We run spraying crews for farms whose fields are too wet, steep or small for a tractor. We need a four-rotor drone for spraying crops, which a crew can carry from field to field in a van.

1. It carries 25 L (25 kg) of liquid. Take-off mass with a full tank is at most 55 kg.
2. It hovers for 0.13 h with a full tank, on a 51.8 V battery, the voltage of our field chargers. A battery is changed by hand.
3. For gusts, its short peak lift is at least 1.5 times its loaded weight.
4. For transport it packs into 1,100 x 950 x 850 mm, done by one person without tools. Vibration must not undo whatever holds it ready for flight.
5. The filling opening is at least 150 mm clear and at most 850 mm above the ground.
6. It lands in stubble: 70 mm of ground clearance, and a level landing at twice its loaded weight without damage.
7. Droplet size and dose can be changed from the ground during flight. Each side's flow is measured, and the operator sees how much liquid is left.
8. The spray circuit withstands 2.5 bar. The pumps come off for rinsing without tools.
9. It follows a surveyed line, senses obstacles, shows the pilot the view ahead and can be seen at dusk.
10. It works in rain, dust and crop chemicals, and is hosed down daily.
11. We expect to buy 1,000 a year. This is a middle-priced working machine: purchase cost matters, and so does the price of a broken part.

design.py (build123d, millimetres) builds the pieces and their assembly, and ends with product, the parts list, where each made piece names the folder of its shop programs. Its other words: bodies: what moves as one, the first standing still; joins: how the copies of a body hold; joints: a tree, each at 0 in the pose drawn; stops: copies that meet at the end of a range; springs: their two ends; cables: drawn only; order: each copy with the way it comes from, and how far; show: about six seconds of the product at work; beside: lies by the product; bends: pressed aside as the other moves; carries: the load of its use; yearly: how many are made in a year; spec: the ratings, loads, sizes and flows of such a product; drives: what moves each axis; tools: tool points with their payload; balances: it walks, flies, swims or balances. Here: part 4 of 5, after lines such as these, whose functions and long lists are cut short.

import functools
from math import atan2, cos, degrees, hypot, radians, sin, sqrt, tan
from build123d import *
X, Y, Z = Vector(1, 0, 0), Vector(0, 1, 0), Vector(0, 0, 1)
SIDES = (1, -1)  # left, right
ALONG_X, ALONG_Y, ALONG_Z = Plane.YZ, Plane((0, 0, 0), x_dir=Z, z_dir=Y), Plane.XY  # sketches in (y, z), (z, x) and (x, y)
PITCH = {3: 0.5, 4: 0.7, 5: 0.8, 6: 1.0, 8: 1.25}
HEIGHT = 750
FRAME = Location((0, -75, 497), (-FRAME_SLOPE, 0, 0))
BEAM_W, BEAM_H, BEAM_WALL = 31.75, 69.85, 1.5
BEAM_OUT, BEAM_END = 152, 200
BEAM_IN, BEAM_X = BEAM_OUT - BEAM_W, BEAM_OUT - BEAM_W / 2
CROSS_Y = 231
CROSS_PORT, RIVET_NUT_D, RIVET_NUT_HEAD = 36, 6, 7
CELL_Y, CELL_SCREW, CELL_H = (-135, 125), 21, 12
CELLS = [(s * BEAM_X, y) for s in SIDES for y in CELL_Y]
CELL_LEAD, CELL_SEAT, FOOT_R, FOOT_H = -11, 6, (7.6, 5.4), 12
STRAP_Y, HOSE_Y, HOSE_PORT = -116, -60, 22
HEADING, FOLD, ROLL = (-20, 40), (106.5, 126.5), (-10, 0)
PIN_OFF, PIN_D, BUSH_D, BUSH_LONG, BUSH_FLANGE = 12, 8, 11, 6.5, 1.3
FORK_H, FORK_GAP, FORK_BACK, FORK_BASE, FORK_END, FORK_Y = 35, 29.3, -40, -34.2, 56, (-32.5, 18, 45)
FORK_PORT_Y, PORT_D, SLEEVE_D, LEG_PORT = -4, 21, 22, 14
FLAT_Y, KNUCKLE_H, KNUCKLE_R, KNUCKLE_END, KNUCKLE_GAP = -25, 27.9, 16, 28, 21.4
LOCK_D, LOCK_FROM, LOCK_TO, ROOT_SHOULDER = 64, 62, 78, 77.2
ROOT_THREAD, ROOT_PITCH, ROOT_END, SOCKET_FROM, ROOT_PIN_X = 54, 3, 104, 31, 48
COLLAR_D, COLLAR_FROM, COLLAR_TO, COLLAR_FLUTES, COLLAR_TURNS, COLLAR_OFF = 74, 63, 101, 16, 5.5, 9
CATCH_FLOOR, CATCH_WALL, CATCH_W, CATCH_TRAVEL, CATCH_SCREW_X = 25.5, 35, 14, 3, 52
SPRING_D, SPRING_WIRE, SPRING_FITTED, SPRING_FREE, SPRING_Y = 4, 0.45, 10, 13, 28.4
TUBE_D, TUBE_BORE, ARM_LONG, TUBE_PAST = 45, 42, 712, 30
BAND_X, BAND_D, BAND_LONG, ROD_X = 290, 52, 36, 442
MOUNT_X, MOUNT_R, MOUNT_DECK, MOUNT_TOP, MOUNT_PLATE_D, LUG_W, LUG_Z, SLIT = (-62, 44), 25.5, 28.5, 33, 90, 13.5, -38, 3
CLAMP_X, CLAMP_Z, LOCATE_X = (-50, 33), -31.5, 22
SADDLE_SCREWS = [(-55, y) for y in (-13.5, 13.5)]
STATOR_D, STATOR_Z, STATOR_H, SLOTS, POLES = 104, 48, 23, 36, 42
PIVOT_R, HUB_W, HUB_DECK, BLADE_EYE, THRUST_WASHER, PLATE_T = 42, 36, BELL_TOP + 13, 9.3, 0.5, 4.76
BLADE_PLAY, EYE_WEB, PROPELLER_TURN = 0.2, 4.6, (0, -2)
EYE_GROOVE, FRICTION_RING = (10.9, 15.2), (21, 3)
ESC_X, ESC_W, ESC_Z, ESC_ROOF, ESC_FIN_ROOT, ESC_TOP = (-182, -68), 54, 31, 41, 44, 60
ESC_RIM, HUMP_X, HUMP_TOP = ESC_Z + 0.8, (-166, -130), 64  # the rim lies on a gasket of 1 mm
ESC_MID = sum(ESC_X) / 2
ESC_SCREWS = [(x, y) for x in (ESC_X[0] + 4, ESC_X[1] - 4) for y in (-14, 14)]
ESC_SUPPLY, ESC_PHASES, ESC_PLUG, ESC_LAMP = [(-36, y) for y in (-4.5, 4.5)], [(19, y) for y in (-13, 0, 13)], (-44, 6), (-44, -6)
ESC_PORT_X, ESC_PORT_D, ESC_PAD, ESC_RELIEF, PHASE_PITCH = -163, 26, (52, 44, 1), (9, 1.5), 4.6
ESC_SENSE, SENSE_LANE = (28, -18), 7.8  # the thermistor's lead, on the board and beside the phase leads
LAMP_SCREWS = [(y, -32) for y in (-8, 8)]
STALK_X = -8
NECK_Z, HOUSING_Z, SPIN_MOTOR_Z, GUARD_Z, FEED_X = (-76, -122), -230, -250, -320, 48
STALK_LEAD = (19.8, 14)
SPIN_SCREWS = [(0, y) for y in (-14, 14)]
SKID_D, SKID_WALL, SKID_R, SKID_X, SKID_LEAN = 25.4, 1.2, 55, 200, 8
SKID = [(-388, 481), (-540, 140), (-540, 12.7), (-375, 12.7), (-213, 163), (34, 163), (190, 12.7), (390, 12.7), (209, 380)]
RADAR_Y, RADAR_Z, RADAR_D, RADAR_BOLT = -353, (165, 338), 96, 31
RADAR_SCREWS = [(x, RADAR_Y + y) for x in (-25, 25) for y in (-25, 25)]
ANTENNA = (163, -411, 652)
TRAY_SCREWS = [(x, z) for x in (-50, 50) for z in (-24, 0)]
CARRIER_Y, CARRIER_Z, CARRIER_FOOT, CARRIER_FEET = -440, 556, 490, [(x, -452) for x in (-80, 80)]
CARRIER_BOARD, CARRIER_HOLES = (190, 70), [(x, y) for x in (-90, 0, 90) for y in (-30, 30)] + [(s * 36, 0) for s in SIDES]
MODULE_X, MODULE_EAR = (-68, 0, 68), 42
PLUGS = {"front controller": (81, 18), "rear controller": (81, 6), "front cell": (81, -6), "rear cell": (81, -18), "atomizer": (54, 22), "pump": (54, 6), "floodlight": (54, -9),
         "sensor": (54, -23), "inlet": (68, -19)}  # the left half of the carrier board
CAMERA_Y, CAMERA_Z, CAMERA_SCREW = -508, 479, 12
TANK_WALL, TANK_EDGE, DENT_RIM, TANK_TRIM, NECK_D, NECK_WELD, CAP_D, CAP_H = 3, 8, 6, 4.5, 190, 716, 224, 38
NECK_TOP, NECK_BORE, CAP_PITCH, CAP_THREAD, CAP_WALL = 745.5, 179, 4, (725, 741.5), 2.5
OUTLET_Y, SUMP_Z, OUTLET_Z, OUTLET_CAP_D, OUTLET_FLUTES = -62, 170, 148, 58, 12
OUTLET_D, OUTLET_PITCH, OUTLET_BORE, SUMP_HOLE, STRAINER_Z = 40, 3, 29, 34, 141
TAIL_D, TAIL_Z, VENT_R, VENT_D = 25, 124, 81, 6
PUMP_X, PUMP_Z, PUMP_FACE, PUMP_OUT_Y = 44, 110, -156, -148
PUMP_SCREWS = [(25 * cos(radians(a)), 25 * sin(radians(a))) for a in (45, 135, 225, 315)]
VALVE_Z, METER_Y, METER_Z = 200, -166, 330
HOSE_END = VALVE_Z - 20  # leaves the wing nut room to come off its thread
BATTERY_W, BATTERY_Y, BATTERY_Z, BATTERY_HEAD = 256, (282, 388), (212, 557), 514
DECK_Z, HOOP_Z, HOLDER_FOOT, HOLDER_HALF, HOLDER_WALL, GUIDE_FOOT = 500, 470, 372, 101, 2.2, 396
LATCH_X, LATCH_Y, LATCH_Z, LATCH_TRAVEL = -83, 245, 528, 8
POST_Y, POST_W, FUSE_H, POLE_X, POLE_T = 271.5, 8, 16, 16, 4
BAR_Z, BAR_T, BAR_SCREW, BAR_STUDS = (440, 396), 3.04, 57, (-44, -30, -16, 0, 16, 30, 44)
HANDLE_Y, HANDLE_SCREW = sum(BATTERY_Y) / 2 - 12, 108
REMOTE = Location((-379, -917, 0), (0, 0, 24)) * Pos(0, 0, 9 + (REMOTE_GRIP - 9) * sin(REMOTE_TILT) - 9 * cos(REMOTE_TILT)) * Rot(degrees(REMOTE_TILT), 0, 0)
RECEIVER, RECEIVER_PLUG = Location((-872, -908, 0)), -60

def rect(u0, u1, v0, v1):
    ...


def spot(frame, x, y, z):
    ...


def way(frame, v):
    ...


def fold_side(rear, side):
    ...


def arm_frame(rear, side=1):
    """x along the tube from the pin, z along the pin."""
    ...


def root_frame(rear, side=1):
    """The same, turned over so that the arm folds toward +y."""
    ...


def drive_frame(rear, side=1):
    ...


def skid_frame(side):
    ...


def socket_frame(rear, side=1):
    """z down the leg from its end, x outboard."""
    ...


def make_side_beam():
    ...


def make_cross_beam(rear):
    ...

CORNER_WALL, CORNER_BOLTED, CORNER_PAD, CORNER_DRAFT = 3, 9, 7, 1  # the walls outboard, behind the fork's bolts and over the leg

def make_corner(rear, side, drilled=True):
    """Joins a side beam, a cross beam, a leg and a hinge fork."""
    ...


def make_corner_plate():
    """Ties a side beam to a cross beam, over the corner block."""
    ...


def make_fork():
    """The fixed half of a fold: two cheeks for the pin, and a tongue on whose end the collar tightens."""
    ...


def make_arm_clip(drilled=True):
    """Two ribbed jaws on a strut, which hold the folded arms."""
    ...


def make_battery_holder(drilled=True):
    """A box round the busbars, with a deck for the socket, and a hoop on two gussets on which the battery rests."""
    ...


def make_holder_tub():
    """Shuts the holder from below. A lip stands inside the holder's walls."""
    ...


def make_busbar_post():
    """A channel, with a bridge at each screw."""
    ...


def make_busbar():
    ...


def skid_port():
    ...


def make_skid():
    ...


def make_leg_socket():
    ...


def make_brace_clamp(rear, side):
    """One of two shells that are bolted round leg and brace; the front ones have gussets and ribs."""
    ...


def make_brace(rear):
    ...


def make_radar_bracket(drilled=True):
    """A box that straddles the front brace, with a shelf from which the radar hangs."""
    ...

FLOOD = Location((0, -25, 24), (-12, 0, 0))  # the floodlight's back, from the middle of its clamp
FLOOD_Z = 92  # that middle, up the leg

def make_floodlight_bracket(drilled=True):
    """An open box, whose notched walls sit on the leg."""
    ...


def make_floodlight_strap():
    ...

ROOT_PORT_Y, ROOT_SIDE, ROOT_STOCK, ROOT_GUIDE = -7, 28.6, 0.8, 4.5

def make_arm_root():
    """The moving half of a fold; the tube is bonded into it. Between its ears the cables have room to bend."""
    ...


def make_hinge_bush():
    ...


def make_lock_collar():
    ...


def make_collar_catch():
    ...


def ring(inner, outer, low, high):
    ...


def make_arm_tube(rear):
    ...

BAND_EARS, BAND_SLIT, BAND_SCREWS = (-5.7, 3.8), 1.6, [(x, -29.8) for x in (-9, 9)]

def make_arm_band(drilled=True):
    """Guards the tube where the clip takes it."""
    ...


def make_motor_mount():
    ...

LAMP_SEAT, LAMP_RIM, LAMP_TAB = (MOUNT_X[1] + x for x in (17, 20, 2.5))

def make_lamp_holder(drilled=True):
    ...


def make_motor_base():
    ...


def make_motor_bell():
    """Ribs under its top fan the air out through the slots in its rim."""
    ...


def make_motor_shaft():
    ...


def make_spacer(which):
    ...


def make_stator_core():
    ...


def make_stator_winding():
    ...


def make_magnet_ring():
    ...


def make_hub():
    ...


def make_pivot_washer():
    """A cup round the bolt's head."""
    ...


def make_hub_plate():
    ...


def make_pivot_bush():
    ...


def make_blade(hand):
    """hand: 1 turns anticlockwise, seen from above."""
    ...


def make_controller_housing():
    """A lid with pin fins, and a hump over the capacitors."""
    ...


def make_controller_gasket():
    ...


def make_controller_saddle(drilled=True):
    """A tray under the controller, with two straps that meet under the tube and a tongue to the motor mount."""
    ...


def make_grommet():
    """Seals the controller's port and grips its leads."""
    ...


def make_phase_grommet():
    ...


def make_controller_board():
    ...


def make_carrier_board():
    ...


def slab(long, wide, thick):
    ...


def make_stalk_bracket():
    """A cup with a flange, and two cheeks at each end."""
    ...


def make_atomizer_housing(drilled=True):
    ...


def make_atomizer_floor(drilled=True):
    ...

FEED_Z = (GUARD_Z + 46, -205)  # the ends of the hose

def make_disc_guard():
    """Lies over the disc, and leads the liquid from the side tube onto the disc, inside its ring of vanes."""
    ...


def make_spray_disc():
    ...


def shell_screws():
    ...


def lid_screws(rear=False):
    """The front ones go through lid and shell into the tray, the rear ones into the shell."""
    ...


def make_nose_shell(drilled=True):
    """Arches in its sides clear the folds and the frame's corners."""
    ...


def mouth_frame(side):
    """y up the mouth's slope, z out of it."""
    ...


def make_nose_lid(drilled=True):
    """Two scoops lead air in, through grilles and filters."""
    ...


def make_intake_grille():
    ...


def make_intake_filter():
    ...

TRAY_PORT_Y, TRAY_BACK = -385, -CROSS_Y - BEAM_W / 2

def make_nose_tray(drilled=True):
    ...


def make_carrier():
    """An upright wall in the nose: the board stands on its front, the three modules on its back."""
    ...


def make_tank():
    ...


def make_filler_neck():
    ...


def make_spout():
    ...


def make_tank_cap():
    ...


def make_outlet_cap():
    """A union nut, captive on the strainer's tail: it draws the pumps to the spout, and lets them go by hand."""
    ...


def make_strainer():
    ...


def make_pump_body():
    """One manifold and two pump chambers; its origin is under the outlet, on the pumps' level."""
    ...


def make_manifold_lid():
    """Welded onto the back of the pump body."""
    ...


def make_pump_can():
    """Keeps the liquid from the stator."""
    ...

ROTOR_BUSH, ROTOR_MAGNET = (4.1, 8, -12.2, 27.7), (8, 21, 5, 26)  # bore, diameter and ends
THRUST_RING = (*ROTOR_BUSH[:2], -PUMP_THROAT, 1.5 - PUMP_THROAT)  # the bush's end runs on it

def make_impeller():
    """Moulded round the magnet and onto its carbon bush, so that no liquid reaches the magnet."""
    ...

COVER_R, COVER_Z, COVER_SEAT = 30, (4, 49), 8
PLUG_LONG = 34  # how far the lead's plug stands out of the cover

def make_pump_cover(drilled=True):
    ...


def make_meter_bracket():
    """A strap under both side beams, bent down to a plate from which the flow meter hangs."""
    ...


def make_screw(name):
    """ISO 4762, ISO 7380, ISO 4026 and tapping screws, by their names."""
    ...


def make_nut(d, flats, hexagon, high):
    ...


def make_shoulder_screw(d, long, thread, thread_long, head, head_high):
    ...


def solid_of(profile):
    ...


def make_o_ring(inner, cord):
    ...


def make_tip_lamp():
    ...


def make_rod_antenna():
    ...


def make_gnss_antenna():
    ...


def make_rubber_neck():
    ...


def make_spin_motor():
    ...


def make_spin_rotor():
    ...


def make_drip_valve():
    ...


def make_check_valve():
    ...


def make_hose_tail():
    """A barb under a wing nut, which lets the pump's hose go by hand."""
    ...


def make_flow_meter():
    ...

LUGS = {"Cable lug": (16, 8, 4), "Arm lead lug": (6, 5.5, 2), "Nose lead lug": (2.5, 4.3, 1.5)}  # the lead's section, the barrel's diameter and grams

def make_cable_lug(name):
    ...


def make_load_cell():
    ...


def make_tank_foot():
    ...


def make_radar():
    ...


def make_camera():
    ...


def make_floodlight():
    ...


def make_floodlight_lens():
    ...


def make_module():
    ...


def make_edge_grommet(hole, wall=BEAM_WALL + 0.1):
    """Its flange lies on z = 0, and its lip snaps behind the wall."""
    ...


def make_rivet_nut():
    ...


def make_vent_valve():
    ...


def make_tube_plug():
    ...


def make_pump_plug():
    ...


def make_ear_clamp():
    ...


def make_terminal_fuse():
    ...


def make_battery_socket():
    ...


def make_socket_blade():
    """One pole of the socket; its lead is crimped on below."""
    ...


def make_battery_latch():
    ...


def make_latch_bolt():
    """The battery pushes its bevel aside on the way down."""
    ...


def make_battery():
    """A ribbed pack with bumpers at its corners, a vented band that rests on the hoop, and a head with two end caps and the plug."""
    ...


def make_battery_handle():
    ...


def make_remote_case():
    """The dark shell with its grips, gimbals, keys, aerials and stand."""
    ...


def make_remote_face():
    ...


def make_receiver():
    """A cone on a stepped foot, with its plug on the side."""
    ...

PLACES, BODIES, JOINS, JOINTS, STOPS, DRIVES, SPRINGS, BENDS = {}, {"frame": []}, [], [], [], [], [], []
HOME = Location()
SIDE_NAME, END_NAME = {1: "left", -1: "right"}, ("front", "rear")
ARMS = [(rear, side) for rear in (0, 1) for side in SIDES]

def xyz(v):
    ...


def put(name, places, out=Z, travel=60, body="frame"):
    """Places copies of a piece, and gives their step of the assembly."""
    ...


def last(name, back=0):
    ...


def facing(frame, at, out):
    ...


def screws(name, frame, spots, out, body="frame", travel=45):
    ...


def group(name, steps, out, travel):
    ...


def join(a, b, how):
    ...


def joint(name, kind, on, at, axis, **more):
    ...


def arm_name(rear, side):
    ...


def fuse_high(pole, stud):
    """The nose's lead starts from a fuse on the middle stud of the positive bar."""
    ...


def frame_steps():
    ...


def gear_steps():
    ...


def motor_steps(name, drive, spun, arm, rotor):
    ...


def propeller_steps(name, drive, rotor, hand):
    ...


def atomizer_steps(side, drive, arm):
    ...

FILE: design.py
def arm_steps(rear, side):
    name, root, tube, drive = arm_name(rear, side), root_frame(rear, side), arm_frame(rear, side), drive_frame(rear, side)
    arm, rotor, collar, catch = (f"{name} {link}" for link in ("arm", "rotor", "collar", "catch"))
    out, up, turn = way(root, X), way(tube, Z), fold_side(rear, side)
    pin = spot(root, 0, PIN_OFF, 0)
    unlocked = {catch: -CATCH_TRAVEL, collar: 360 * COLLAR_TURNS}
    joint(arm, "hinge", "frame", pin, up * turn, range=[0, FOLD[rear]], after={**unlocked, **stowed(rear, side)})
    fold = JOINTS[-1]
    steps = [put("Arm root", root, body=arm)]
    for u in SIDES:
        steps.append(screws("Hinge bush", root, [(0, PIN_OFF, u * KNUCKLE_H)], Z * u, arm))
        join("Hinge bush", "Arm root", "press")
    sprung = [put("Collar catch", root, body=catch), put("Catch spring", facing(root, (CATCH_WALL, SPRING_Y, 0), X), -out, 15, arm)]
    steps += [*group(catch, sprung, way(root, Y), 20), put("Lock collar", root * ALONG_X.location, out, 50, collar), put(f"Arm tube {END_NAME[rear]}", tube, out, 80, arm),
              screws("Catch screw", root, [(CATCH_SCREW_X, CATCH_FLOOR + 6, 0)], Y, arm)]
    for u in SIDES:
        steps.append(screws("Tube pin", root, [(ROOT_PIN_X, 0, u * (KNUCKLE_H - 0.2))], Z * u, arm))
        join("Tube pin", "Arm root", "glue")  # set in the tube's epoxy
    band = root * Pos(BAND_X, 0, 0)
    steps += [put("Arm band", band, out, 500, arm), screws("Tapping screw 2.9", band, [(x, y, BAND_EARS[1] - 0.06) for x, y in BAND_SCREWS], Z, arm)]
    join(f"Arm tube {END_NAME[rear]}", "Arm root", "glue")
    join("Arm band", f"Arm tube {END_NAME[rear]}", "clamp")
    SPRINGS.append({"copy": last("Catch spring"), "from": [arm, xyz(spot(root, CATCH_WALL, SPRING_Y, 0))], "to": [catch, xyz(spot(root, CATCH_WALL + SPRING_FITTED, SPRING_Y, 0))]})
    joint(catch, "slide", arm, spot(root, CATCH_SCREW_X, CATCH_FLOOR + 3, 0), out, range=[-CATCH_TRAVEL, 0])
    joint(collar, "screw", arm, root.position, out, pitch=ROOT_PITCH, range=[0, 360 * COLLAR_OFF], after={catch: -CATCH_TRAVEL}, comes_out=True)
    fold["holds_by"] = [last("Lock collar"), f"Hinge fork-{ARMS.index((rear, side)) + 1}"]
    STOPS.extend([{"joint": arm, "at": 0, "between": [last("Arm root"), fold["holds_by"][1]]}, {"joint": arm, "at": FOLD[rear], "between": [last("Arm band"), f"Arm clip-{SIDES.index(side) + 1}"]},
                  {"joint": catch, "at": 0, "between": [last("Collar catch"), last("Arm root")]}, {"joint": catch, "at": -CATCH_TRAVEL, "between": [last("Collar catch"), last("Catch screw")]}])
    if not rear:
        steps.append(put("Rod antenna", drive * Pos(ROD_X - ARM_LONG, 0, 0), way(drive, -Z), 30, arm))
        join("Rod antenna", "Arm tube front", "glue")
    down = way(drive, -Z)
    saddle = [put("Controller saddle", drive, body=arm), put("Cable grommet", drive * Pos(ESC_PORT_X, 0, 0), -down, 30, arm)]
    controller = [put("Controller housing", drive, body=arm), put("Thermal pad", drive * Pos(ESC_MID + ESC_PHASES[0][0], 0, ESC_ROOF - 1), down, 30, arm),
                  put("Controller board", drive * Pos(ESC_MID, 0, ESC_ROOF - 1) * Rot(180, 0, 0), down, 30, arm), put("Phase grommet", drive, down, 30, arm), put("Controller gasket", drive, down, 30, arm),
                  *group(f"{name} saddle", saddle, down, 30), screws("Controller screw", drive, [(x, y, ESC_FIN_ROOT) for x, y in ESC_SCREWS], Z, arm)]
    join("Phase grommet", "Controller housing", "press")
    join("Thermal pad", "Controller housing", "glue")  # by its tacky face
    join("Cable grommet", "Controller saddle", "press")
    steps += [*group(f"{name} controller", controller, out, 230), put("Motor mount", drive, out, 110, arm), screws("Locating screw", drive, [(LOCATE_X, MOUNT_R + 0.5, 0)], Y, arm),
              screws("Mount clamp screw", drive, [(x, LUG_W, CLAMP_Z) for x in CLAMP_X], Y, arm), screws("Socket screw M3", drive, [(x, y, ESC_Z) for x, y in SADDLE_SCREWS], Z, arm)]
    join("Motor mount", f"Arm tube {END_NAME[rear]}", "clamp")
    spun = drive * Rot(0, 0, side * PROPELLER_TURN[rear])
    steps += motor_steps(name, drive, spun, arm, rotor)
    steps += [put("Lamp holder", drive, out, 30, arm), screws("Lamp screw", drive, [(LAMP_TAB, y, z) for y, z in LAMP_SCREWS], X, arm),
              put("Tip lamp", facing(drive, (LAMP_SEAT, 0, 0), X), out, 20, arm)]
    join("Tip lamp", "Lamp holder", "glue")
    steps += atomizer_steps(side, drive, arm) if rear else []
    steps += propeller_steps(name, spun, rotor, side if rear else -side)
    under = (0, turn * PIN_OFF, -FORK_H)
    return group(arm, steps, out, 120) + [screws("Hinge pin", tube, [(0, turn * PIN_OFF, FORK_H)], Z, travel=80), screws("Hinge washer", tube, [under], -Z),
                                          screws("Locknut M6", tube, [(*under[:2], -FORK_H - 1.6)], -Z)]


def stowed(rear, side):
    """The blades, swung in along their arm; the rear ones lie outside the clips."""
    return {f"{arm_name(rear, side)} {link}": angle for link, angle in (("blade 1", 92), ("blade 2", -92), ("rotor", -side * (20 * rear + PROPELLER_TURN[rear])))}


def nose_steps():
    tray = [put("Nose tray", HOME), put("Camera", Pos(0, CAMERA_Y, CAMERA_Z), -Z), screws("Camera screw", HOME, [(s * CAMERA_SCREW, CAMERA_Y, CAMERA_Z + 3) for s in SIDES], Z)]
    steps = [*group("tray", tray, way(FRAME, -Y), 200), screws("Button screw M4", FRAME, [(x, TRAY_BACK - 3, z) for x, z in TRAY_SCREWS], -Y, travel=20)]
    wall = Plane((0, CARRIER_Y - 9, CARRIER_Z), x_dir=X, z_dir=-Y).location
    carrier = [put("Carrier", HOME), put("Carrier board", wall, -Y, 20), screws("Tapping screw 2.9", wall, [(x, y, 1.6) for x, y in CARRIER_HOLES], Z)]
    carrier += [put(name, Pos(x, CARRIER_Y, CARRIER_Z), Y, 30) for name, x in zip(("Positioning module", "Flight controller", "Radio module"), MODULE_X)]
    carrier.append(screws("Tapping screw 2.9", HOME, [(x, CARRIER_Y + 2.5, CARRIER_Z + s * MODULE_EAR) for x in MODULE_X for s in SIDES], Y))
    steps += [*group("carrier", carrier, Z, 150), screws("Tapping screw 3.5", HOME, [(x, y, CARRIER_FOOT + 3) for x, y in CARRIER_FEET], Z, travel=20)]
    masts = [(s * ANTENNA[0], *ANTENNA[1:]) for s in SIDES]
    shell = [put("Nose shell", HOME), screws("Positioning antenna", HOME, masts, Z), screws("Antenna nut", HOME, [(x, y, z - 3) for x, y, z in masts], -Z)]
    steps += [*group("shell", shell, Z, 170), *[screws("Tapping screw 2.9", HOME, [at], out) for at, out in shell_screws()]]
    lid = [put("Nose lid", HOME)]
    for side in SIDES:
        mouth = mouth_frame(side)
        lid += [put("Intake grille", mouth, way(mouth, Z), 20), put("Intake filter", mouth, way(mouth, -Z), 20)]
        join("Intake grille", "Nose lid", "glue")
        join("Intake filter", "Nose lid", "glue")  # by its tacky rim
    return steps + [*group("lid", lid, Z, 140), *[screws("Long tapping screw 2.9", HOME, [at], out, travel=16) for at, out in lid_screws() + lid_screws(True)]]


def spray_steps():
    outlet, manifold = Pos(0, OUTLET_Y, 0), Pos(0, OUTLET_Y, PUMP_Z)
    feet = put("Tank foot", [FRAME * Pos(x, y, BEAM_H / 2 + CELL_H) for x, y in CELLS], way(FRAME, -Z), 20)
    steps = group("tank", [put("Tank", HOME), put("Filler neck", HOME), put("Spout", outlet, -Z), feet], Z, 500)
    join("Filler neck", "Tank", "weld")
    join("Spout", "Tank", "weld")  # both with a hot plate
    for foot in feet["put"]:
        join(foot, "Tank", "weld")  # spun in
    steps.append(screws("Socket screw M5", FRAME, [(x, y, BEAM_H / 2 + CELL_SEAT) for x, y in CELLS], -Z, travel=100))  # the tank touches nothing but its load cells
    pumps = [put("Pump body", manifold), put("Manifold lid", manifold, Y, 20), *group("outlet", [put("Outlet cap", outlet), put("Strainer", outlet), put("Outlet gasket", outlet * Pos(0, 0, OUTLET_Z - 2), Z, 60)], Z, 30)]
    join("Manifold lid", "Pump body", "weld")  # with a hot plate
    join("Strainer", "Pump body", "weld")  # spun in
    for side in SIDES:
        at, rotor = Plane((side * PUMP_X, PUMP_FACE, PUMP_Z), x_dir=X, z_dir=-Y).location, f"{SIDE_NAME[side]} pump"
        impeller = [put("Rotor bush", at, body=rotor), put("Pump magnet", at, -Y, 40, rotor), put("Impeller", at, Y, 50, rotor)]
        can = [put("Pump can", at), put("Pump spindle", at * Pos(0, 0, -18), Y, 60), *group(f"{rotor} rotor", impeller, Y, 60), put("Pump thrust ring", at, Y, 20),
               put("Pump seal", at * Pos(0, 0, -0.8), Y, 40)]
        cover = [put("Pump cover", at), put("Pump stator", at * Pos(0, 0, 7), Y, 40), screws("Pump plug", at, [(0, COVER_R, 36)], Y, travel=20)]
        pumps += [*group(f"{rotor} can", can, -Y, 40), *group(f"{rotor} cover", cover, -Y, 50), screws("Pump screw", at, [(x, y, COVER_SEAT) for x, y in PUMP_SCREWS], Z, travel=60),
                  put("Pump hose", Pos(side * PUMP_X, PUMP_OUT_Y, PUMP_Z + 40))]
        for z in (PUMP_Z + 46, HOSE_END - 6):
            pumps.append(put("Ear clamp", Pos(side * PUMP_X, PUMP_OUT_Y, z) * Rot(0, 0, 90)))
            join("Ear clamp", "Pump hose", "crimp")
        pumps += [put(name, Pos(side * PUMP_X, PUMP_OUT_Y, VALVE_Z)) for name in ("Hose tail", "Check valve")]
        for a, b, how in (("Pump magnet", "Rotor bush", "press"), ("Impeller", "Pump magnet", "overmould"), ("Impeller", "Rotor bush", "overmould"), ("Pump spindle", "Pump can", "press"),
                          ("Pump stator", "Pump cover", "glue"), ("Pump hose", "Pump body", "press"), ("Pump hose", "Hose tail", "press"),
                          ("Pump plug", "Pump cover", "glue")):
            join(a, b, how)
        joint(rotor, "hinge", "frame", at.position, Y)
        DRIVES.append({"joint": rotor, "by": [last("Pump stator"), last("Pump magnet")], "rated": 0.08, "peak": 0.2, "speed": 72000})
    steps += group("pumps", pumps, -Z, 100)
    steps += group("cap", [put("Tank cap", HOME, body="tank cap"), put("Cap gasket", Pos(0, 0, NECK_TOP), -Z, 50, "tank cap"), put("Vent valve", Pos(VENT_R, 0, HEIGHT), -Z, 50, "tank cap")], Z, 50)
    join("Vent valve", "Tank cap", "press")
    join("Cap gasket", "Tank cap", "press")
    joint("tank cap", "screw", "frame", (0, 0, NECK_TOP), Z, pitch=CAP_PITCH, range=[0, 1800], comes_out=True)
    joint("battery", "slide", "frame", (0, sum(BATTERY_Y) / 2, HOOP_Z), Z, range=[0, 320], comes_out=True, after={"battery latch": -LATCH_TRAVEL}, holds_by="hand")
    pack, lowered = group("battery", [put("Battery", HOME, body="battery"), put("Battery handle", HOME, body="battery"),
                                      screws("Button screw M4", HOME, [(s * HANDLE_SCREW, HANDLE_Y, BATTERY_Z[1] + 3) for s in SIDES], Z, "battery")], Z, 340)
    return steps + [pack, {**lowered, "aside": {last("Battery latch bolt"): [-LATCH_TRAVEL, 0, 0]}}]


def beside_steps():
    up = way(REMOTE, Z)
    return [put("Remote control", REMOTE), put("Remote control face", REMOTE, up), put("Remote control screen", REMOTE * Pos(0, -1, 46), up), put("Survey receiver", RECEIVER)]


ORDER = frame_steps() + gear_steps() + [step for arm in ARMS for step in arm_steps(*arm)] + nose_steps() + spray_steps() + beside_steps()

# Machine screws that have no locknut are set with medium thread lock.
FASTENERS = {"Beam screw": "ISO7380 M5x8", "Plate screw": "ISO7380 M5x10", "Fork screw, thread lock": "ISO4762 M6x16", "Clamp bolt": "ISO7380 M3x16", "Brace bolt": "ISO7380 M4x40",
             "Leg bolt": "ISO7380 M5x40", "Socket screw M5": "ISO4762 M5x16", "Socket screw M4": "ISO4762 M4x12", "Socket screw M3": "ISO4762 M3x10", "Button screw M4": "ISO7380 M4x12",
             "Short button screw M4": "ISO7380 M4x10",
             "Terminal screw": "ISO7380 M5x12", "Motor screw, thread lock": "ISO4762 M5x12", "Thrust screw, thread lock": "ISO7380 M6x12", "Hub screw, thread lock": "ISO4762 M4x16",
             "Pivot bolt, thread lock": "ISO4762 M8x25", "Disc screw, thread lock": "ISO7380 M3x8", "Tube pin": "ISO4026 M5x8", "Locating screw": "ISO4026 M3x5",
             "Mount clamp screw": "ISO7380 M5x25", "Controller screw": "TAPPING 2.9x22", "Lamp screw": "ISO4762 M3x6", "Camera screw": "ISO4762 M3x8", "Tapping screw 2.9": "TAPPING 2.9x9.5",
             "Long tapping screw 2.9": "TAPPING 2.9x13", "Pump screw": "TAPPING 2.9x19", "Tapping screw 3.5": "TAPPING 3.5x13", "Tapping screw 4.2": "TAPPING 4.2x13"}


def copies(name, piece=None):
    piece = piece or make_screw(FASTENERS[name])
    return [place * piece for place in PLACES[name]]


if __name__ == "__main__":
    assembly = Compound(children=[
        *copies("Side beam", make_side_beam()),  # Side beam
        *copies("Rivet nut", make_rivet_nut()),  # Rivet nut
        *copies("Hose grommet", make_edge_grommet(HOSE_PORT)),  # Hose grommet
        *copies("Corner block front left", make_corner(0, 1)),  # Corner block front left
        *copies("Corner block rear left", make_corner(1, 1)),  # Corner block rear left
        *copies("Beam screw"),  # Beam screw
        *copies("Cross beam front", make_cross_beam(0)),  # Cross beam front
        *copies("Port grommet", make_edge_grommet(CROSS_PORT)),  # Port grommet
        *copies("Cross beam rear", make_cross_beam(1)),  # Cross beam rear
        *copies("Corner block front right", make_corner(0, -1)),  # Corner block front right
        *copies("Corner block rear right", make_corner(1, -1)),  # Corner block rear right
        *copies("Corner plate", make_corner_plate()),  # Corner plate
        *copies("Plate screw"),  # Plate screw
        *copies("Hinge fork", make_fork()),  # Hinge fork
        *copies("Port sleeve", ring(SLEEVE_D - 2, SLEEVE_D - 0.25, 0, FORK_BASE - FORK_BACK + 2)),  # Port sleeve
        *copies("Leg sleeve", ring(LEG_PORT - 2, LEG_PORT - 0.25, -CORNER_PAD - 1, -0.2)),  # Leg sleeve
        *copies("Fork screw, thread lock"),  # Fork screw, thread lock
        *copies("Arm clip", make_arm_clip()),  # Arm clip
        *copies("Clip pad", solid_of(rect(0, 5, -3, 0))),  # Clip pad
        *copies("Button screw M4"),  # Button screw M4
        *copies("Load cell", make_load_cell()),  # Load cell
        *copies("Meter bracket", make_meter_bracket()),  # Meter bracket
        *copies("Flow meter", make_flow_meter()),  # Flow meter
        *copies("Short button screw M4"),  # Short button screw M4
        *copies("Battery holder", make_battery_holder()),  # Battery holder
        *copies("Holder tub", make_holder_tub()),  # Holder tub
        *copies("Busbar post", make_busbar_post()),  # Busbar post
        *copies("Tapping screw 3.5"),  # Tapping screw 3.5
        *copies("Busbar", make_busbar()),  # Busbar
        *copies("Terminal screw"),  # Terminal screw
        *copies("Terminal fuse", make_terminal_fuse()),  # Terminal fuse
        *copies("Tapping screw 2.9"),  # Tapping screw 2.9
        *copies("Cable lug", make_cable_lug("Cable lug")),  # Cable lug
        *copies("Arm lead lug", make_cable_lug("Arm lead lug")),  # Arm lead lug
        *copies("Nose lead lug", make_cable_lug("Nose lead lug")),  # Nose lead lug
        *copies("Locknut M5", make_nut(5, 8, 4.7, 6.2)),  # Locknut M5
        *copies("Battery socket", make_battery_socket()),  # Battery socket
        *copies("Socket blade", make_socket_blade()),  # Socket blade
        *copies("Battery latch", make_battery_latch()),  # Battery latch
        *copies("Battery latch bolt", make_latch_bolt()),  # Battery latch bolt
        *copies("Tapping screw 4.2"),  # Tapping screw 4.2
        *copies("Holder washer", ring(4.3, 12, 0, 1)),  # Holder washer
        *copies("Skid", make_skid()),  # Skid
        *copies("Lead grommet", make_edge_grommet(8, SKID_WALL + 1)),  # Lead grommet
        *copies("Brace clamp rear right", make_brace_clamp(1, -1)),  # Brace clamp rear right
        *copies("Brace clamp rear left", make_brace_clamp(1, 1)),  # Brace clamp rear left
        *copies("Brace clamp front right", make_brace_clamp(0, -1)),  # Brace clamp front right
        *copies("Brace clamp front left", make_brace_clamp(0, 1)),  # Brace clamp front left
        *copies("Clamp bolt"),  # Clamp bolt
        *copies("Locknut M3", make_nut(3, 5.5, 2.4, 4)),  # Locknut M3
        *copies("Locknut M4", make_nut(4, 7, 3.2, 5)),  # Locknut M4
        *copies("Leg socket", make_leg_socket()),  # Leg socket
        *copies("Leg bolt"),  # Leg bolt
        *copies("Floodlight", make_floodlight()),  # Floodlight
        *copies("Floodlight lens", make_floodlight_lens()),  # Floodlight lens
        *copies("Floodlight bracket", make_floodlight_bracket()),  # Floodlight bracket
        *copies("Floodlight strap", make_floodlight_strap()),  # Floodlight strap
        *copies("Brace front", make_brace(0)),  # Brace front
        *copies("Brace rear", make_brace(1)),  # Brace rear
        *copies("Radar bracket", make_radar_bracket()),  # Radar bracket
        *copies("Radar", make_radar()),  # Radar
        *copies("Brace bolt"),  # Brace bolt
        *copies("Socket screw M5"),  # Socket screw M5
        *copies("Arm root", make_arm_root()),  # Arm root
        *copies("Hinge bush", make_hinge_bush()),  # Hinge bush
        *copies("Collar catch", make_collar_catch()),  # Collar catch
        *copies("Catch spring", ring(SPRING_D - 2 * SPRING_WIRE, SPRING_D, 0, SPRING_FITTED)),  # Catch spring
        *copies("Lock collar", make_lock_collar()),  # Lock collar
        *copies("Arm tube front", make_arm_tube(0)),  # Arm tube front
        *copies("Catch screw", make_shoulder_screw(4, 6, 3, 4, 7, 2.5)),  # Catch screw
        *copies("Tube pin"),  # Tube pin
        *copies("Arm band", make_arm_band()),  # Arm band
        *copies("Rod antenna", make_rod_antenna()),  # Rod antenna
        *copies("Controller saddle", make_controller_saddle()),  # Controller saddle
        *copies("Cable grommet", make_grommet()),  # Cable grommet
        *copies("Controller housing", make_controller_housing()),  # Controller housing
        *copies("Thermal pad", slab(*ESC_PAD)),  # Thermal pad
        *copies("Controller board", make_controller_board()),  # Controller board
        *copies("Phase grommet", make_phase_grommet()),  # Phase grommet
        *copies("Controller gasket", make_controller_gasket()),  # Controller gasket
        *copies("Controller screw"),  # Controller screw
        *copies("Motor mount", make_motor_mount()),  # Motor mount
        *copies("Locating screw"),  # Locating screw
        *copies("Mount clamp screw"),  # Mount clamp screw
        *copies("Socket screw M3"),  # Socket screw M3
        *copies("Motor base", make_motor_base()),  # Motor base
        *copies("Bearing outer ring", ring(21, 32, 0, 9)),  # Bearing outer ring
        *copies("Bearing inner ring", ring(15, 20.4, 0, 9)),  # Bearing inner ring
        *copies("Outer spacer", make_spacer("outer")),  # Outer spacer
        *copies("Inner spacer", make_spacer("inner")),  # Inner spacer
        *copies("Stator core", make_stator_core()),  # Stator core
        *copies("Stator winding", make_stator_winding()),  # Stator winding
        *copies("Motor bell", make_motor_bell()),  # Motor bell
        *copies("Magnet ring", make_magnet_ring()),  # Magnet ring
        *copies("Motor shaft", make_motor_shaft()),  # Motor shaft
        *copies("Thrust washer", ring(6.4, 18, 0, 1.6)),  # Thrust washer
        *copies("Thrust screw, thread lock"),  # Thrust screw, thread lock
        *copies("Motor screw, thread lock"),  # Motor screw, thread lock
        *copies("Lamp holder", make_lamp_holder()),  # Lamp holder
        *copies("Lamp screw"),  # Lamp screw
        *copies("Tip lamp", make_tip_lamp()),  # Tip lamp
        *copies("Propeller hub", make_hub()),  # Propeller hub
        *copies("Hub screw, thread lock"),  # Hub screw, thread lock
        *copies("Pivot bush", make_pivot_bush()),  # Pivot bush
        *copies("Blade washer", ring(12.1, 32, 0, THRUST_WASHER)),  # Blade washer
        *copies("Blade CW", make_blade(-1)),  # Blade CW
        *copies("Friction ring", make_o_ring(*FRICTION_RING)),  # Friction ring
        *copies("Hub plate", make_hub_plate()),  # Hub plate
        *copies("Pivot washer", make_pivot_washer()),  # Pivot washer
        *copies("Pivot bolt, thread lock"),  # Pivot bolt, thread lock
        *copies("Hinge pin", make_shoulder_screw(PIN_D, 2 * FORK_H, 6, 11, 13, 5.5)),  # Hinge pin
        *copies("Hinge washer", ring(6.4, 12, 0, 1.6)),  # Hinge washer
        *copies("Locknut M6", make_nut(6, 10, 5.2, 7)),  # Locknut M6
        *copies("Blade CCW", make_blade(1)),  # Blade CCW
        *copies("Arm tube rear", make_arm_tube(1)),  # Arm tube rear
        *copies("Stalk bracket", make_stalk_bracket()),  # Stalk bracket
        *copies("Socket screw M4"),  # Socket screw M4
        *copies("Insert M8", ring(8, 9, -12, 0)),  # Insert M8
        *copies("Rubber neck", make_rubber_neck()),  # Rubber neck
        *copies("Atomizer housing", make_atomizer_housing()),  # Atomizer housing
        *copies("Atomizer driver", solid_of(rect(0, 9, 0, 50))),  # Atomizer driver
        *copies("Atomizer motor", make_spin_motor()),  # Atomizer motor
        *copies("Atomizer motor rotor", make_spin_rotor()),  # Atomizer motor rotor
        *copies("Atomizer floor", make_atomizer_floor()),  # Atomizer floor
        *copies("Drip valve", make_drip_valve()),  # Drip valve
        *copies("Feed hose", ring(8, 12, 0, FEED_Z[1] - FEED_Z[0])),  # Feed hose
        *copies("Disc guard", make_disc_guard()),  # Disc guard
        *copies("Tube plug", make_tube_plug()),  # Tube plug
        *copies("Spray disc", make_spray_disc()),  # Spray disc
        *copies("Disc screw, thread lock"),  # Disc screw, thread lock
        *copies("Nose tray", make_nose_tray()),  # Nose tray
        *copies("Camera", make_camera()),  # Camera
        *copies("Camera screw"),  # Camera screw
        *copies("Carrier", make_carrier()),  # Carrier
        *copies("Carrier board", make_carrier_board()),  # Carrier board
        *copies("Positioning module", make_module()),  # Positioning module
        *copies("Flight controller", make_module()),  # Flight controller
        *copies("Radio module", make_module()),  # Radio module
        *copies("Nose shell", make_nose_shell()),  # Nose shell
        *copies("Positioning antenna", make_gnss_antenna()),  # Positioning antenna
        *copies("Antenna nut", make_nut(10, 16, 5, 5)),  # Antenna nut
        *copies("Nose lid", make_nose_lid()),  # Nose lid
        *copies("Intake grille", make_intake_grille()),  # Intake grille
        *copies("Intake filter", make_intake_filter()),  # Intake filter
        *copies("Long tapping screw 2.9"),  # Long tapping screw 2.9
        *copies("Tank", make_tank()),  # Tank
        *copies("Filler neck", make_filler_neck()),  # Filler neck
        *copies("Spout", make_spout()),  # Spout
        *copies("Tank foot", make_tank_foot()),  # Tank foot
        *copies("Pump body", make_pump_body()),  # Pump body
        *copies("Manifold lid", make_manifold_lid()),  # Manifold lid
        *copies("Outlet cap", make_outlet_cap()),  # Outlet cap
        *copies("Strainer", make_strainer()),  # Strainer
        *copies("Outlet gasket", ring(29, 36, 0, 2.3)),  # Outlet gasket
        *copies("Impeller", make_impeller()),  # Impeller
        *copies("Pump magnet", ring(*ROTOR_MAGNET)),  # Pump magnet
        *copies("Rotor bush", ring(*ROTOR_BUSH)),  # Rotor bush
        *copies("Pump thrust ring", ring(*THRUST_RING)),  # Pump thrust ring
        *copies("Pump can", make_pump_can()),  # Pump can
        *copies("Pump spindle", solid_of(rect(0, 2, 0, 51.5))),  # Pump spindle
        *copies("Pump seal", make_o_ring(38, 2)),  # Pump seal
        *copies("Pump cover", make_pump_cover()),  # Pump cover
        *copies("Pump stator", ring(27, 42, 0, 20)),  # Pump stator
        *copies("Pump plug", make_pump_plug()),  # Pump plug
        *copies("Pump screw"),  # Pump screw
        *copies("Pump hose", ring(8, 12, 0, HOSE_END - PUMP_Z - 40)),  # Pump hose
        *copies("Ear clamp", make_ear_clamp()),  # Ear clamp
        *copies("Hose tail", make_hose_tail()),  # Hose tail
        *copies("Check valve", make_check_valve()),  # Check valve
        *copies("Tank cap", make_tank_cap()),  # Tank cap
        *copies("Cap gasket", ring(176, 186, -0.3, 2)),  # Cap gasket
        *copies("Vent valve", make_vent_valve()),  # Vent valve
        *copies("Battery", make_battery()),  # Battery
        *copies("Battery handle", make_battery_handle()),  # Battery handle
        *copies("Remote control", make_remote_case()),  # Remote control
        *copies("Remote control face", make_remote_face()),  # Remote control face
        *copies("Remote control screen", slab(227, 123, 2.2)),  # Remote control screen
        *copies("Survey receiver", make_receiver()),  # Survey receiver
    ])


def made(name, material, finish, **more):
    return name, {"folder": name.lower().replace(" ", "_"), "material": material, "finish": finish, **more}


def bought(name, what, finish=None, material=None, grams=None, **more):
    return name, {"bought": what, **{k: v for k, v in (("finish", finish), ("material", material), ("grams", grams)) if v}, **more}


def thread(d, start, end, male=False, pitch=None):
    return {"male": male, "d": d, "pitch": pitch or PITCH[d], "from": list(start), "to": list(end)}


ALLOY, CASTING, NYLON, STAINLESS = "aluminium 6061-T6", "aluminium A380", "PA6-GF30", "stainless steel 303"
BLACK, DARK, GREY, SILVER, ORANGE, WHITE = "#1f1f21 paint", "#2e2e30 plastic", "#8c8d8f plastic", "#8a8b8d paint", "#ff8a3c plastic", "#f2f2f2 plastic"

MOTOR_STATOR = "wound stator 104 x 23 mm, 36 slots, 95 rpm/V, 52 V 2.05 kW, with a thermistor in its winding"
BATTERY = "lithium smart battery 14S 51.8 V 30 Ah with protection, thermistor and switch"
BLADE_SOCKET = "blade socket for smart batteries, 60 V 250 A"
LATCH = "spring-loaded slam latch with a pull knob, bolt 8 x 6, stroke 8"
PUMP_MOTOR = "frameless brushless motor 42 x 20 mm, potted with its driver, 52 V 100 W, 12000 rpm"
SPIN_MOTOR, REMOTE_UNIT, FLOODLIGHT = "sealed brushless motor 40 x 70 mm, 52 V 100 W, 14000 rpm", "remote control with screen", "LED floodlight 12 V 8 W"
PIECES = dict([
    *[made(name, ALLOY, BLACK) for name in ("Side beam", "Cross beam front", "Cross beam rear", "Leg socket", "Brace front", "Brace rear")],
    *[made(name, CASTING, BLACK) for name in (*(f"Corner block {arm_name(*arm)}" for arm in ARMS), "Hinge fork")],
    made("Skid", ALLOY, BLACK), made("Motor mount", CASTING, "#2e2e30 paint"),
    made("Arm root", ALLOY, "#2e2e30 paint", threads=[thread(ROOT_THREAD, (LOCK_TO + 5, 0, 0), (ROOT_END, 0, 0), True, ROOT_PITCH)]),
    made("Lock collar", ALLOY, "#2e2e30 paint", threads=[thread(ROOT_THREAD, (0, 0, LOCK_TO), (0, 0, COLLAR_TO), pitch=ROOT_PITCH)]),
    *[made(name, ALLOY, SILVER) for name in ("Motor base", "Motor bell", "Propeller hub", "Hub plate")], made("Controller housing", CASTING, SILVER),
    *[made(name, ALLOY, "aluminium") for name in ("Outer spacer", "Inner spacer", "Pivot washer")],
    *[made(name, STAINLESS, "stainless steel") for name in ("Motor shaft", "Pivot bush")],
    made("Hinge bush", "phosphor bronze", "bronze"), made("Busbar", "copper", "tin"), made("Catch spring", "stainless steel 304", "stainless steel"), made("Pump can", "acetal (POM)", DARK),
    *[made(name, "PA6-GF30", "#4a4a4c plastic") for name in ("Blade CW", "Blade CCW")],
    *[made(name, NYLON, DARK) for name in (*(f"Brace clamp {arm_name(*arm)}" for arm in ARMS), "Radar bracket", "Floodlight bracket", "Floodlight strap", "Arm band", "Stalk bracket")],
    *[made(name, "ASA", DARK) for name in ("Lamp holder", "Atomizer floor", "Carrier", "Intake grille")],
    *[made(name, "PP-GF30", DARK) for name in ("Disc guard", "Pump body", "Manifold lid", "Impeller", "Strainer")],
    made("Spray disc", "acetal (POM)", DARK), made("Busbar post", "PA6-GF30 V0", DARK), *[made(name, "aluminium 5052-H32", BLACK) for name in ("Meter bracket", "Corner plate")],
    made("Arm clip", "PA6", DARK), made("Battery holder", "PP-GF30", DARK), made("Holder tub", "PP-GF30", DARK), made("Controller saddle", "ASA", DARK), made("Atomizer housing", "ASA", DARK), made("Pump cover", "ABS", DARK),
    made("Collar catch", "PA6", "#ff7a2c plastic"), made("Nose tray", "ASA", GREY), made("Nose shell", "ASA", GREY), made("Nose lid", "ASA", ORANGE),
    made("Tank", "HDPE", WHITE), made("Filler neck", "HDPE", WHITE, threads=[thread(NECK_D, (0, 0, CAP_THREAD[0]), (0, 0, CAP_THREAD[1] - 2.6), True, CAP_PITCH)]),
    made("Spout", "HDPE", WHITE, threads=[thread(OUTLET_D, (0, 0, OUTLET_Z), (0, 0, OUTLET_Z + 14), True, OUTLET_PITCH)]),
    made("Tank cap", "PP", "#48484a plastic", threads=[thread(NECK_D, (0, 0, CAP_THREAD[0]), (0, 0, CAP_THREAD[1]), pitch=CAP_PITCH)]),
    made("Outlet cap", "acetal (POM)", DARK, threads=[thread(OUTLET_D, (0, 0, OUTLET_Z), (0, 0, OUTLET_Z + 14), pitch=OUTLET_PITCH)]),
    made("Controller board", "FR4", "green"), made("Carrier board", "FR4", "green"),
    *[bought(name, what, "stainless steel") for name, what in FASTENERS.items()],
    *[bought(f"Locknut M{d}", f"ISO10511 M{d}") for d in (3, 4, 5, 6)],
    bought("Antenna nut", "ISO4035 M10"), bought("Hinge washer", "ISO7089 M6"), bought("Insert M8", "INSERT M8x12"), bought("Clip pad", "FOOT 10x3"),
    bought("Bearing outer ring", "BEARING 6002"), bought("Bearing inner ring", "BEARING 6002"), bought("Friction ring", "ORING {}x{}".format(*FRICTION_RING)), bought("Pump seal", "ORING 38x2"),
    bought("Hinge pin", "shoulder screw ISO 7379, 8 x 70, M6, class 12.9, zinc flake", "zinc", "steel 42CrMo4", 35, threads=[thread(6, (0, 0, -2 * FORK_H), (0, 0, -2 * FORK_H - 11), True)]),
    bought("Catch screw", "shoulder screw 4 x 6, M3", "stainless steel", "stainless steel 304", 1.5, threads=[thread(3, (0, 0, -6), (0, 0, -10), True)]),
    bought("Thrust washer", "large washer ISO 7093, 6.4 x 18 x 1.6", "stainless steel", "stainless steel 304", 2.8),
    bought("Blade washer", "PTFE thrust washer 12 x 32 x 0.5", "white plastic", "PTFE", 0.75),
    *[bought(name, f"ring lug for M5, {section} mm2", "tin", "copper", grams) for name, (section, _, grams) in LUGS.items()],
    *[bought(f"Arm tube {end}", "carbon fibre tube 45 x 42, cut and drilled", "#1a1a1c plastic", "carbon fibre", 225) for end in END_NAME],
    bought("Stator core", MOTOR_STATOR, "steel", "electrical steel M270-35A", 600), bought("Stator winding", MOTOR_STATOR, "copper", "copper", 250),
    bought("Magnet ring", "rotor ring 112 x 25 mm with 42 NdFeB magnets", "steel", "steel", 200),
    bought("Controller gasket", "flat EPDM gasket 114 x 54 x 1, die-cut", "black rubber", "rubber EPDM", 1.5), bought("Thermal pad", "thermal pad 52 x 44 x 1, 3 W/mK", "#7fa6c9 plastic", "silicone", 6),
    bought("Cable grommet", "EPDM cable grommet 26 mm for four leads", "black rubber", "rubber EPDM", 3), bought("Hose grommet", "EPDM grommet for a hole of 22 mm", "black rubber", "rubber EPDM", 1),
    bought("Port grommet", "EPDM grommet for a hole of 36 mm", "black rubber", "rubber EPDM", 2), bought("Lead grommet", "EPDM grommet for a hole of 8 mm", "black rubber", "rubber EPDM", 0.3),
    bought("Phase grommet", "EPDM cable seal 18 x 6 for three phase leads and a thermistor's", "black rubber", "rubber EPDM", 0.5), bought("Vent valve", "duckbill vent valve, bore 4.5, opens at 5 mbar", "black rubber", "rubber FKM", 0.5),
    bought("Leg sleeve", "nylon tube 14 x 12, cut to length: keeps the floodlight's lead off the corner's edge", "black plastic", "PA6", 0.4),
    bought("Port sleeve", "nylon tube 22 x 20, cut to length: keeps the leads off the fork's edge", "black plastic", "PA6", 1),
    bought("Rivet nut", "blind rivet nut M4 with small countersunk head", "stainless steel", "stainless steel 304", 1, threads=[thread(4, (0, 0, -2.5), (0, 0, -8))]),
    bought("Holder washer", "large washer ISO 7093, 4.3 x 12 x 1", "stainless steel", "stainless steel 304", 0.8), bought("Ear clamp", "ear clamp for a hose of 12 mm", "stainless steel", "stainless steel 304", 1),
    bought("Terminal fuse", "stud-mounted fuse 70 V 30 A, M5", "white plastic", "ceramic and copper", 12, threads=[thread(5, (0, 0, 0), (0, 0, 11)), thread(5, (0, 0, FUSE_H), (0, 0, FUSE_H + 9), True)]),
    bought("Intake filter", "self-adhesive water-repellent PET filter mesh 40 x 11, which passes air and no spray", "white plastic", "PET", 0.2),
    bought("Tip lamp", "sealed LED navigation lamp 12 V 1 W", "#55565a plastic", "PC", 14),
    bought("Rod antenna", "flexible 2.4 GHz rod antenna with saddle", "black rubber", "TPE", 22),
    bought("Positioning antenna", "helical GNSS antenna 40 x 72", "#38383a plastic", "ASA", 35, threads=[thread(10, (0, 0, 0), (0, 0, -12), True, 1.5)]),
    bought("Flight controller", "sealed flight controller with IMU, barometer and CAN, 12 V 4 W", "#55585a paint", "aluminium", 110),
    bought("Positioning module", "sealed dual-antenna RTK receiver, 12 V 2 W", "#55585a paint", "aluminium", 90),
    bought("Radio module", "sealed 2.4 GHz and 4G data link, 12 V 5 W", "#55585a paint", "aluminium", 95),
    bought("Radar", "scanning 24 GHz radar, 360 degrees, 60 m, 12 V 10 W", DARK, "PC", 480, threads=[thread(4, (x, y - RADAR_Y, RADAR_Z[1]), (x, y - RADAR_Y, RADAR_Z[1] - 9)) for x, y in RADAR_SCREWS]),
    bought("Camera", "sealed FPV camera 12 V 2 W", DARK, "PC", 30, threads=[thread(3, (s * CAMERA_SCREW, 0, 0), (s * CAMERA_SCREW, 0, -6)) for s in SIDES]),
    bought("Floodlight", FLOODLIGHT, "#3a3a3c paint", "aluminium", 85, threads=[thread(4, (0, 0, -22 + s * 12), (0, -9, -22 + s * 12)) for s in SIDES]),
    bought("Floodlight lens", FLOODLIGHT, "#9a9a9c plastic", "PC", 14),
    bought("Load cell", "through-hole load cell for tension and compression, 20 kg", DARK, "aluminium", 28),
    bought("Tank foot", "HDPE spin-weld boss with a stainless thread M5", WHITE, "HDPE", 4, threads=[thread(5, (0, 0, 0), (0, 0, FOOT_H - 1.5))]),
    bought("Flow meter", "two-channel electromagnetic flow meter 12 V 1 W", DARK, "PP", 130, threads=[thread(4, (s * 12, -14, 0), (s * 12, -5, 0)) for s in SIDES]),
    bought("Hose tail", "hose tail of 8 mm with a G 3/8 wing nut and seal", DARK, "PP", 6, threads=[thread(16.6, (0, 0, -8), (0, 0, -1), pitch=1.337)]),
    bought("Pump plug", "sealed three-pole M8 socket with its screw-on plug, 60 V", "black plastic", "PA6", 12),
    bought("Check valve", "check valve with a G 3/8 thread below and an 8 mm barb above", DARK, "PP", 14, threads=[thread(16.6, (0, 0, -8), (0, 0, -1), True, 1.337)]), bought("Drip valve", "diaphragm drip valve with 8 mm barbs, opens at 0.5 bar", DARK, "PP", 20),
    *[bought(name, "braided silicone hose 12 x 8", "#e8e8e8 plastic", "silicone", 5) for name in ("Feed hose", "Pump hose")],
    *[bought(name, f"flat EPDM gasket {size}", "black rubber", "rubber EPDM", grams) for name, size, grams in (("Cap gasket", "186 x 176", 10), ("Outlet gasket", "36 x 29", 2))],
    bought("Rubber neck", "rubber mount 44 x 46 with two M8 studs", DARK, "steel and rubber", 70, threads=[thread(8, (0, 0, z), (0, 0, z + d), True) for z, d in zip(NECK_Z, (9, -9))]),
    bought("Atomizer motor", SPIN_MOTOR, DARK, "aluminium", 120, threads=[thread(3, (x, y, z), (x, y, z + d)) for x, y in SPIN_SCREWS for z, d in ((GUARD_Z, 8), (SPIN_MOTOR_Z, -8))]),
    bought("Atomizer motor rotor", SPIN_MOTOR, "stainless steel", "steel", 45, threads=[thread(3, (0, 0, GUARD_Z - 11), (0, 0, GUARD_Z - 3))]),
    bought("Atomizer driver", "potted brushless motor driver 60 V 5 A", "black plastic", "epoxy", 20),
    bought("Pump stator", PUMP_MOTOR, "copper", "electrical steel M270-35A", 95),
    bought("Rotor bush", "carbon graphite plain bearing 4 x 8, cut to length", "black plastic", "graphite", 3), bought("Tube plug", "FKM blanking plug for a bore of 7.5 mm", "black rubber", "rubber FKM", 1),
    bought("Pump magnet", PUMP_MOTOR, "steel", "NdFeB", 46), bought("Pump spindle", "ground ceramic pump shaft 4 mm", "white plastic", "ceramic", 2.5),
    bought("Pump thrust ring", "lapped alumina thrust washer 4.1 x 8 x 1.5", "white plastic", "ceramic", 0.2),
    bought("Battery socket", BLADE_SOCKET, "black plastic", "PA6-GF30 V0", 54), bought("Socket blade", BLADE_SOCKET, "copper", "copper", 28),
    bought("Battery latch", LATCH, "black plastic", "PA6-GF30", 20), bought("Battery latch bolt", LATCH, "stainless steel", "stainless steel 304", 25),
    bought("Battery", BATTERY, "#858688 paint", "lithium cells in aluminium", 9660,
           threads=[thread(4, (s * HANDLE_SCREW, HANDLE_Y, BATTERY_Z[1]), (s * HANDLE_SCREW, HANDLE_Y, BATTERY_Z[1] - 11)) for s in SIDES]),
    bought("Battery handle", BATTERY, "#38383a plastic", "PA6", 40),
    bought("Remote control", REMOTE_UNIT, "#3c3c40 plastic", "ABS", 1100), bought("Remote control face", REMOTE_UNIT, "#85878c plastic", "ABS", 60),
    bought("Remote control screen", REMOTE_UNIT, "#0c0c0d plastic", "glass", 90), bought("Survey receiver", "plug-in RTK survey receiver", "#2e2e30 plastic", "ABS", 80)])

# ---------------------------------------------------------------- cables and hoses

CABLES = []
RED, BLACK_LEAD, HOSE = "red rubber", "black rubber", "#e8e8e8 plastic"
# Where each lies in the bundle through a fold (across, up), and in a side beam
IN_PORT = {"hose": (0, -4.5), 1: (6.4, 2.7), -1: (-6.4, 2.7), "bus": (2.2, 7), "spare": (-2.2, 7)}
LUG_Y = POST_Y - POST_W / 2 - BAR_T - 4
COIL_FROM, COIL_PITCH, COIL_R, COIL_TURNS = 115, 95, 12.5, 3
IN_BEAM = {"hose": (130, -20), 1: (128, 20), -1: (134, 20), "nose": (141, 20), "bus": (127, 12), "spare": (132, 12), "cell": (142, 13)}


def cable(d, finish, *route):
    """A lead through corners, which are rounded; a body's name says what carries the points after it."""
    points, body = [], "frame"
    for item in route:
        if isinstance(item, str):
            body = item
        else:
            points.append((body, Vector(item)))
    legs = [b - a for (_, a), (_, b) in zip(points, points[1:])]
    cuts = [0, *(3.3 * d * tan(radians(u.get_angle(v)) / 2) for u, v in zip(legs, legs[1:])), 0]
    through = []
    for k, leg in enumerate(legs):
        along, share = leg.normalized(), min(1, 0.98 * leg.length / (cuts[k] + cuts[k + 1] + 1e-9))
        ends = [(points[k][0], points[k][1] + along * cuts[k] * share), (points[k + 1][0], points[k + 1][1] - along * cuts[k + 1] * share)]
        through += [[on, xyz(at), xyz(along)] for on, at in ends if not through or (at - Vector(through[-1][1])).length > 1]
    CABLES.append({"d": d, "finish": finish, "through": through})


def on(frame, *points):
    return [spot(frame, *p) for p in points]


def mirrored(side, *points):
    return [(side * x, y, z) for x, y, z in points]


def along_beam(side, slot, *ys):
    x, z = IN_BEAM[slot]
    return on(FRAME, *((side * x, y, z) for y in ys))


def through_fold(rear, side, slot, back):
    """From behind the corner block, past the pin and into the tube. There the bundle lies in loose turns, which give 60 mm when the arm folds."""
    (y, z), root, turn = IN_PORT[slot], root_frame(rear, side), fold_side(rear, side)
    angles = [atan2(z, y) + radians(60 * k) for k in range(6 * COIL_TURNS + 1)]
    coil = [(COIL_FROM + COIL_PITCH * k / 6, COIL_R * cos(a), turn * COIL_R * sin(a)) for k, a in enumerate(angles)]
    return [*on(root, (FORK_BACK - back, FORK_PORT_Y + y, turn * z), (FORK_BASE - 2, FORK_PORT_Y + y, turn * z)), f"{arm_name(rear, side)} arm",
            *on(root, (-8, ROOT_PORT_Y + y, turn * z), (SOCKET_FROM + 30, ROOT_PORT_Y + y, turn * z), *coil)]


def into_controller(drive, y, pad, height):
    """Up through the tube's port to a pad or plug, given on the board."""
    x, across = ESC_MID + pad[0], -pad[1]
    return on(drive, (x - 70, y, -4), (x, across, -4), (x, across, ESC_ROOF - 2.6 - height))


def into_plug(side, name, height=9):
    """From behind the carrier, round its edge and into a plug on its board."""
    x, up = PLUGS[name]
    z, edge, face = CARRIER_Z + up, 108 + 0.2 * (90 - x), CARRIER_Y - 10.6
    return mirrored(side, (edge, CARRIER_Y + 22, z), (edge, face - height - 18, z), (x, face - height - 18, z), (x, face - height, z))


def from_busbar(pole, stud):
    """Down from a lug, into the rear cross beam, and along it to one side."""
    side, z, rank = 1 if stud >= 0 else -1, BAR_Z[pole < 0], abs(stud) // 20
    x, up = side * (9, 4, 9)[rank] * bool(stud), pole * (10, 3, 5)[rank]
    lug = LUG_Y - fuse_high(pole, stud)
    return [(stud, lug, z - 16), (stud, lug, z - 34), (stud, lug - 26, z - 34), *on(FRAME, (x, CROSS_Y + 40, up), (x, CROSS_Y - 4, up), (side * 60, CROSS_Y - 4, up))]


def supply_cables():
    for pole, finish in zip(SIDES, (RED, BLACK_LEAD)):
        z = BAR_Z[pole < 0] + 16
        cable(7, finish, *((POLE_X * pole, y, high) for y, high in ((250, DECK_Z - 8), (250, z + 24), (LUG_Y, z + 8), (LUG_Y, z))))
        for rear, side in ARMS:
            way_in = on(FRAME, (side * 124, CROSS_Y - 4, 2 * pole - 8)) if rear else along_beam(side, pole, CROSS_Y - 4, -CROSS_Y)
            cable(5, finish, *from_busbar(pole, side * BAR_STUDS[-1 - rear]), *way_in, *through_fold(rear, side, pole, 22),
                  *into_controller(drive_frame(rear, side), 5 * pole, ESC_SUPPLY[pole < 0], 0))
        lane = along_beam(1, "nose", CROSS_Y - 4, -CROSS_Y + 4)
        cable(3.5, finish, *from_busbar(pole, 0), *(p + Z * 2 * pole for p in lane), *on(FRAME, (3 * pole, 4 - CROSS_Y, 8), (3 * pole, -CROSS_Y - 50, 8)),
              *(Vector(p) + Z * 2.5 * pole for p in into_plug(1, "inlet", 12)))


def arm_cables(rear, side):
    arm, drive = f"{arm_name(rear, side)} arm", drive_frame(rear, side)
    from_nose = lambda plug, slot: [*into_plug(side, plug)[::-1], *mirrored(side, (104, -345, 556)), *along_beam(side, slot, -CROSS_Y - 20, 150), *on(FRAME, (side * IN_BEAM[slot][0], 222, -1))]
    start = from_nose("rear controller", "bus") if rear else [*into_plug(side, "front controller")[::-1]]
    cable(4, BLACK_LEAD, *start, *through_fold(rear, side, "bus", 22 if rear else 50), *into_controller(drive, 0, ESC_PLUG, 5))
    cable(2.5, BLACK_LEAD, arm, *into_controller(drive, 0, ESC_LAMP, 5)[:0:-1], *on(drive, (-100, 0, -4), (LAMP_SEAT, 0, -4)))
    for k, (x, y) in enumerate(ESC_PHASES):
        x, lane = ESC_MID + x, PHASE_PITCH * (1 - k)
        cable(4, BLACK_LEAD, arm, *on(drive, (x, -y, ESC_ROOF - 2.6), (x, -y, 29), (ESC_X[1] - 14, lane, ESC_RIM + 3), (ESC_X[1] + 4, lane, ESC_RIM + 3), (-58, lane, 35.5), (-43, lane, 35.5), (-35, lane, STATOR_Z - 5)))
    x, y = ESC_MID + ESC_SENSE[0], -ESC_SENSE[1]
    cable(1.5, BLACK_LEAD, arm, *on(drive, (x, y, ESC_ROOF - 2.6), (x, y, 29), (ESC_X[1] - 14, SENSE_LANE, ESC_RIM + 3), (ESC_X[1] + 4, SENSE_LANE, ESC_RIM + 3),
                                    (-58, SENSE_LANE, 35.5), (-43, SENSE_LANE, 35.5), (-34, SENSE_LANE, STATOR_Z - 5)))
    if rear:
        out, stalk = MOUNT_X[1] + 9, drive * Pos(STALK_X, 0, 0)
        cable(4, BLACK_LEAD, *from_nose("atomizer", "spare"), *through_fold(rear, side, "spare", 22), *on(drive, (-250, 0, -12), (10, 0, -10), (out, 0, 0), (out, 30, -30), (36, 26, -70)),
              *on(stalk, (*STALK_LEAD, NECK_Z[1] + 12), (*STALK_LEAD, NECK_Z[1] - 42), (7.4, 5.2, NECK_Z[1] - 42)))
        cable(3, BLACK_LEAD, arm, *on(stalk, (0, 0, NECK_Z[1] - 63), (0, 0, SPIN_MOTOR_Z)))
        cable(10, HOSE, *mirrored(side, (74, METER_Y, METER_Z + 8), (128, METER_Y, METER_Z + 8), (134, METER_Y + 4, 440)), *on(FRAME, (side * BEAM_X, HOSE_Y - 12, -55), (side * BEAM_X, HOSE_Y + 8, -18)),
              *along_beam(side, "hose", HOSE_Y + 60, BEAM_END), *through_fold(rear, side, "hose", 22), *on(drive, (-250, 0, -14), (-120, 0, -14), (-40, 0, 12), (out, 0, 12), (out, 0, -60)),
              *on(stalk, (FEED_X, 0, -105), (FEED_X, 0, -123)))
    else:
        x = MODULE_X[2] + 8 * side
        cable(3, BLACK_LEAD, (x, CARRIER_Y + 20, CARRIER_Z - 31), (x, CARRIER_Y + 45, CARRIER_Z - 31), *through_fold(rear, side, "spare", 70),
              *on(drive, (ROD_X - ARM_LONG, 0, 0), (ROD_X - ARM_LONG, 0, -TUBE_D / 2)))


def body_cables(side):
    low = lambda x, y: [(x, TRAY_PORT_Y + y, 520), (x, TRAY_PORT_Y + y, 455)]
    x = MODULE_X[0] + 12 * side
    cable(3, BLACK_LEAD, *mirrored(side, (*ANTENNA[:2], ANTENNA[2] - 12), (*ANTENNA[:2], 597), (120, ANTENNA[1], 597)), (x, ANTENNA[1] - 16, 612), (x, CARRIER_Y + 11, CARRIER_Z + 35))
    for y, plug in zip(CELL_Y, ("front cell", "rear cell")):
        cable(2.5, BLACK_LEAD, *into_plug(side, plug)[::-1], *mirrored(side, (104, -345, 552)), *along_beam(side, "cell", -CROSS_Y - 20, y - 35),
              *on(FRAME, *((side * BEAM_X, y + CELL_LEAD, z) for z in (16, BEAM_H / 2))))
    cable(4, BLACK_LEAD, *into_plug(side, "pump")[::-1], *low(5 * side, 4), *mirrored(side, (14, -300, 462), (14, METER_Y - 26, 462), (14, METER_Y - 26, 240), (PUMP_X, PUMP_FACE - 36, 205), (PUMP_X, PUMP_FACE - 36, PUMP_Z + COVER_R + PLUG_LONG)))
    skid, socket, (port, inward) = skid_frame(side), socket_frame(0, side), skid_port()
    lamp = skid * Pos(0, SKID[1][0], FLOOD_Z) * FLOOD
    cable(3, BLACK_LEAD, *into_plug(side, "floodlight")[::-1], *mirrored(side, (98, -384, 538), (116, -362, 538), (128, -366, 512)), *on(socket, (0, 0, -16), (0, 0, 4), (0, 6, 17), (0, 0, 60), (7, 0, 100), (7, 0, 160)), *on(skid, port + inward * 16, port - inward * 14),
          *on(lamp, (0, 10, 44), (0, 0, 44)))
    ending = [(0, RADAR_Y, 385), (0, RADAR_Y, RADAR_Z[1])] if side > 0 else [(-30, -300, 462), (-30, METER_Y - 26, 440), (-40, METER_Y, 380), (-40, METER_Y, METER_Z + 24)]
    cable(4, BLACK_LEAD, *into_plug(side, "sensor")[::-1], *low(3 * side, -4), *ending)
    x, y = side * PUMP_X, METER_Z - 38
    cable(10, HOSE, (x, PUMP_OUT_Y, VALVE_Z + 44), (x, PUMP_OUT_Y, VALVE_Z + 55), (x, METER_Y, y - 11), (x, METER_Y, y))
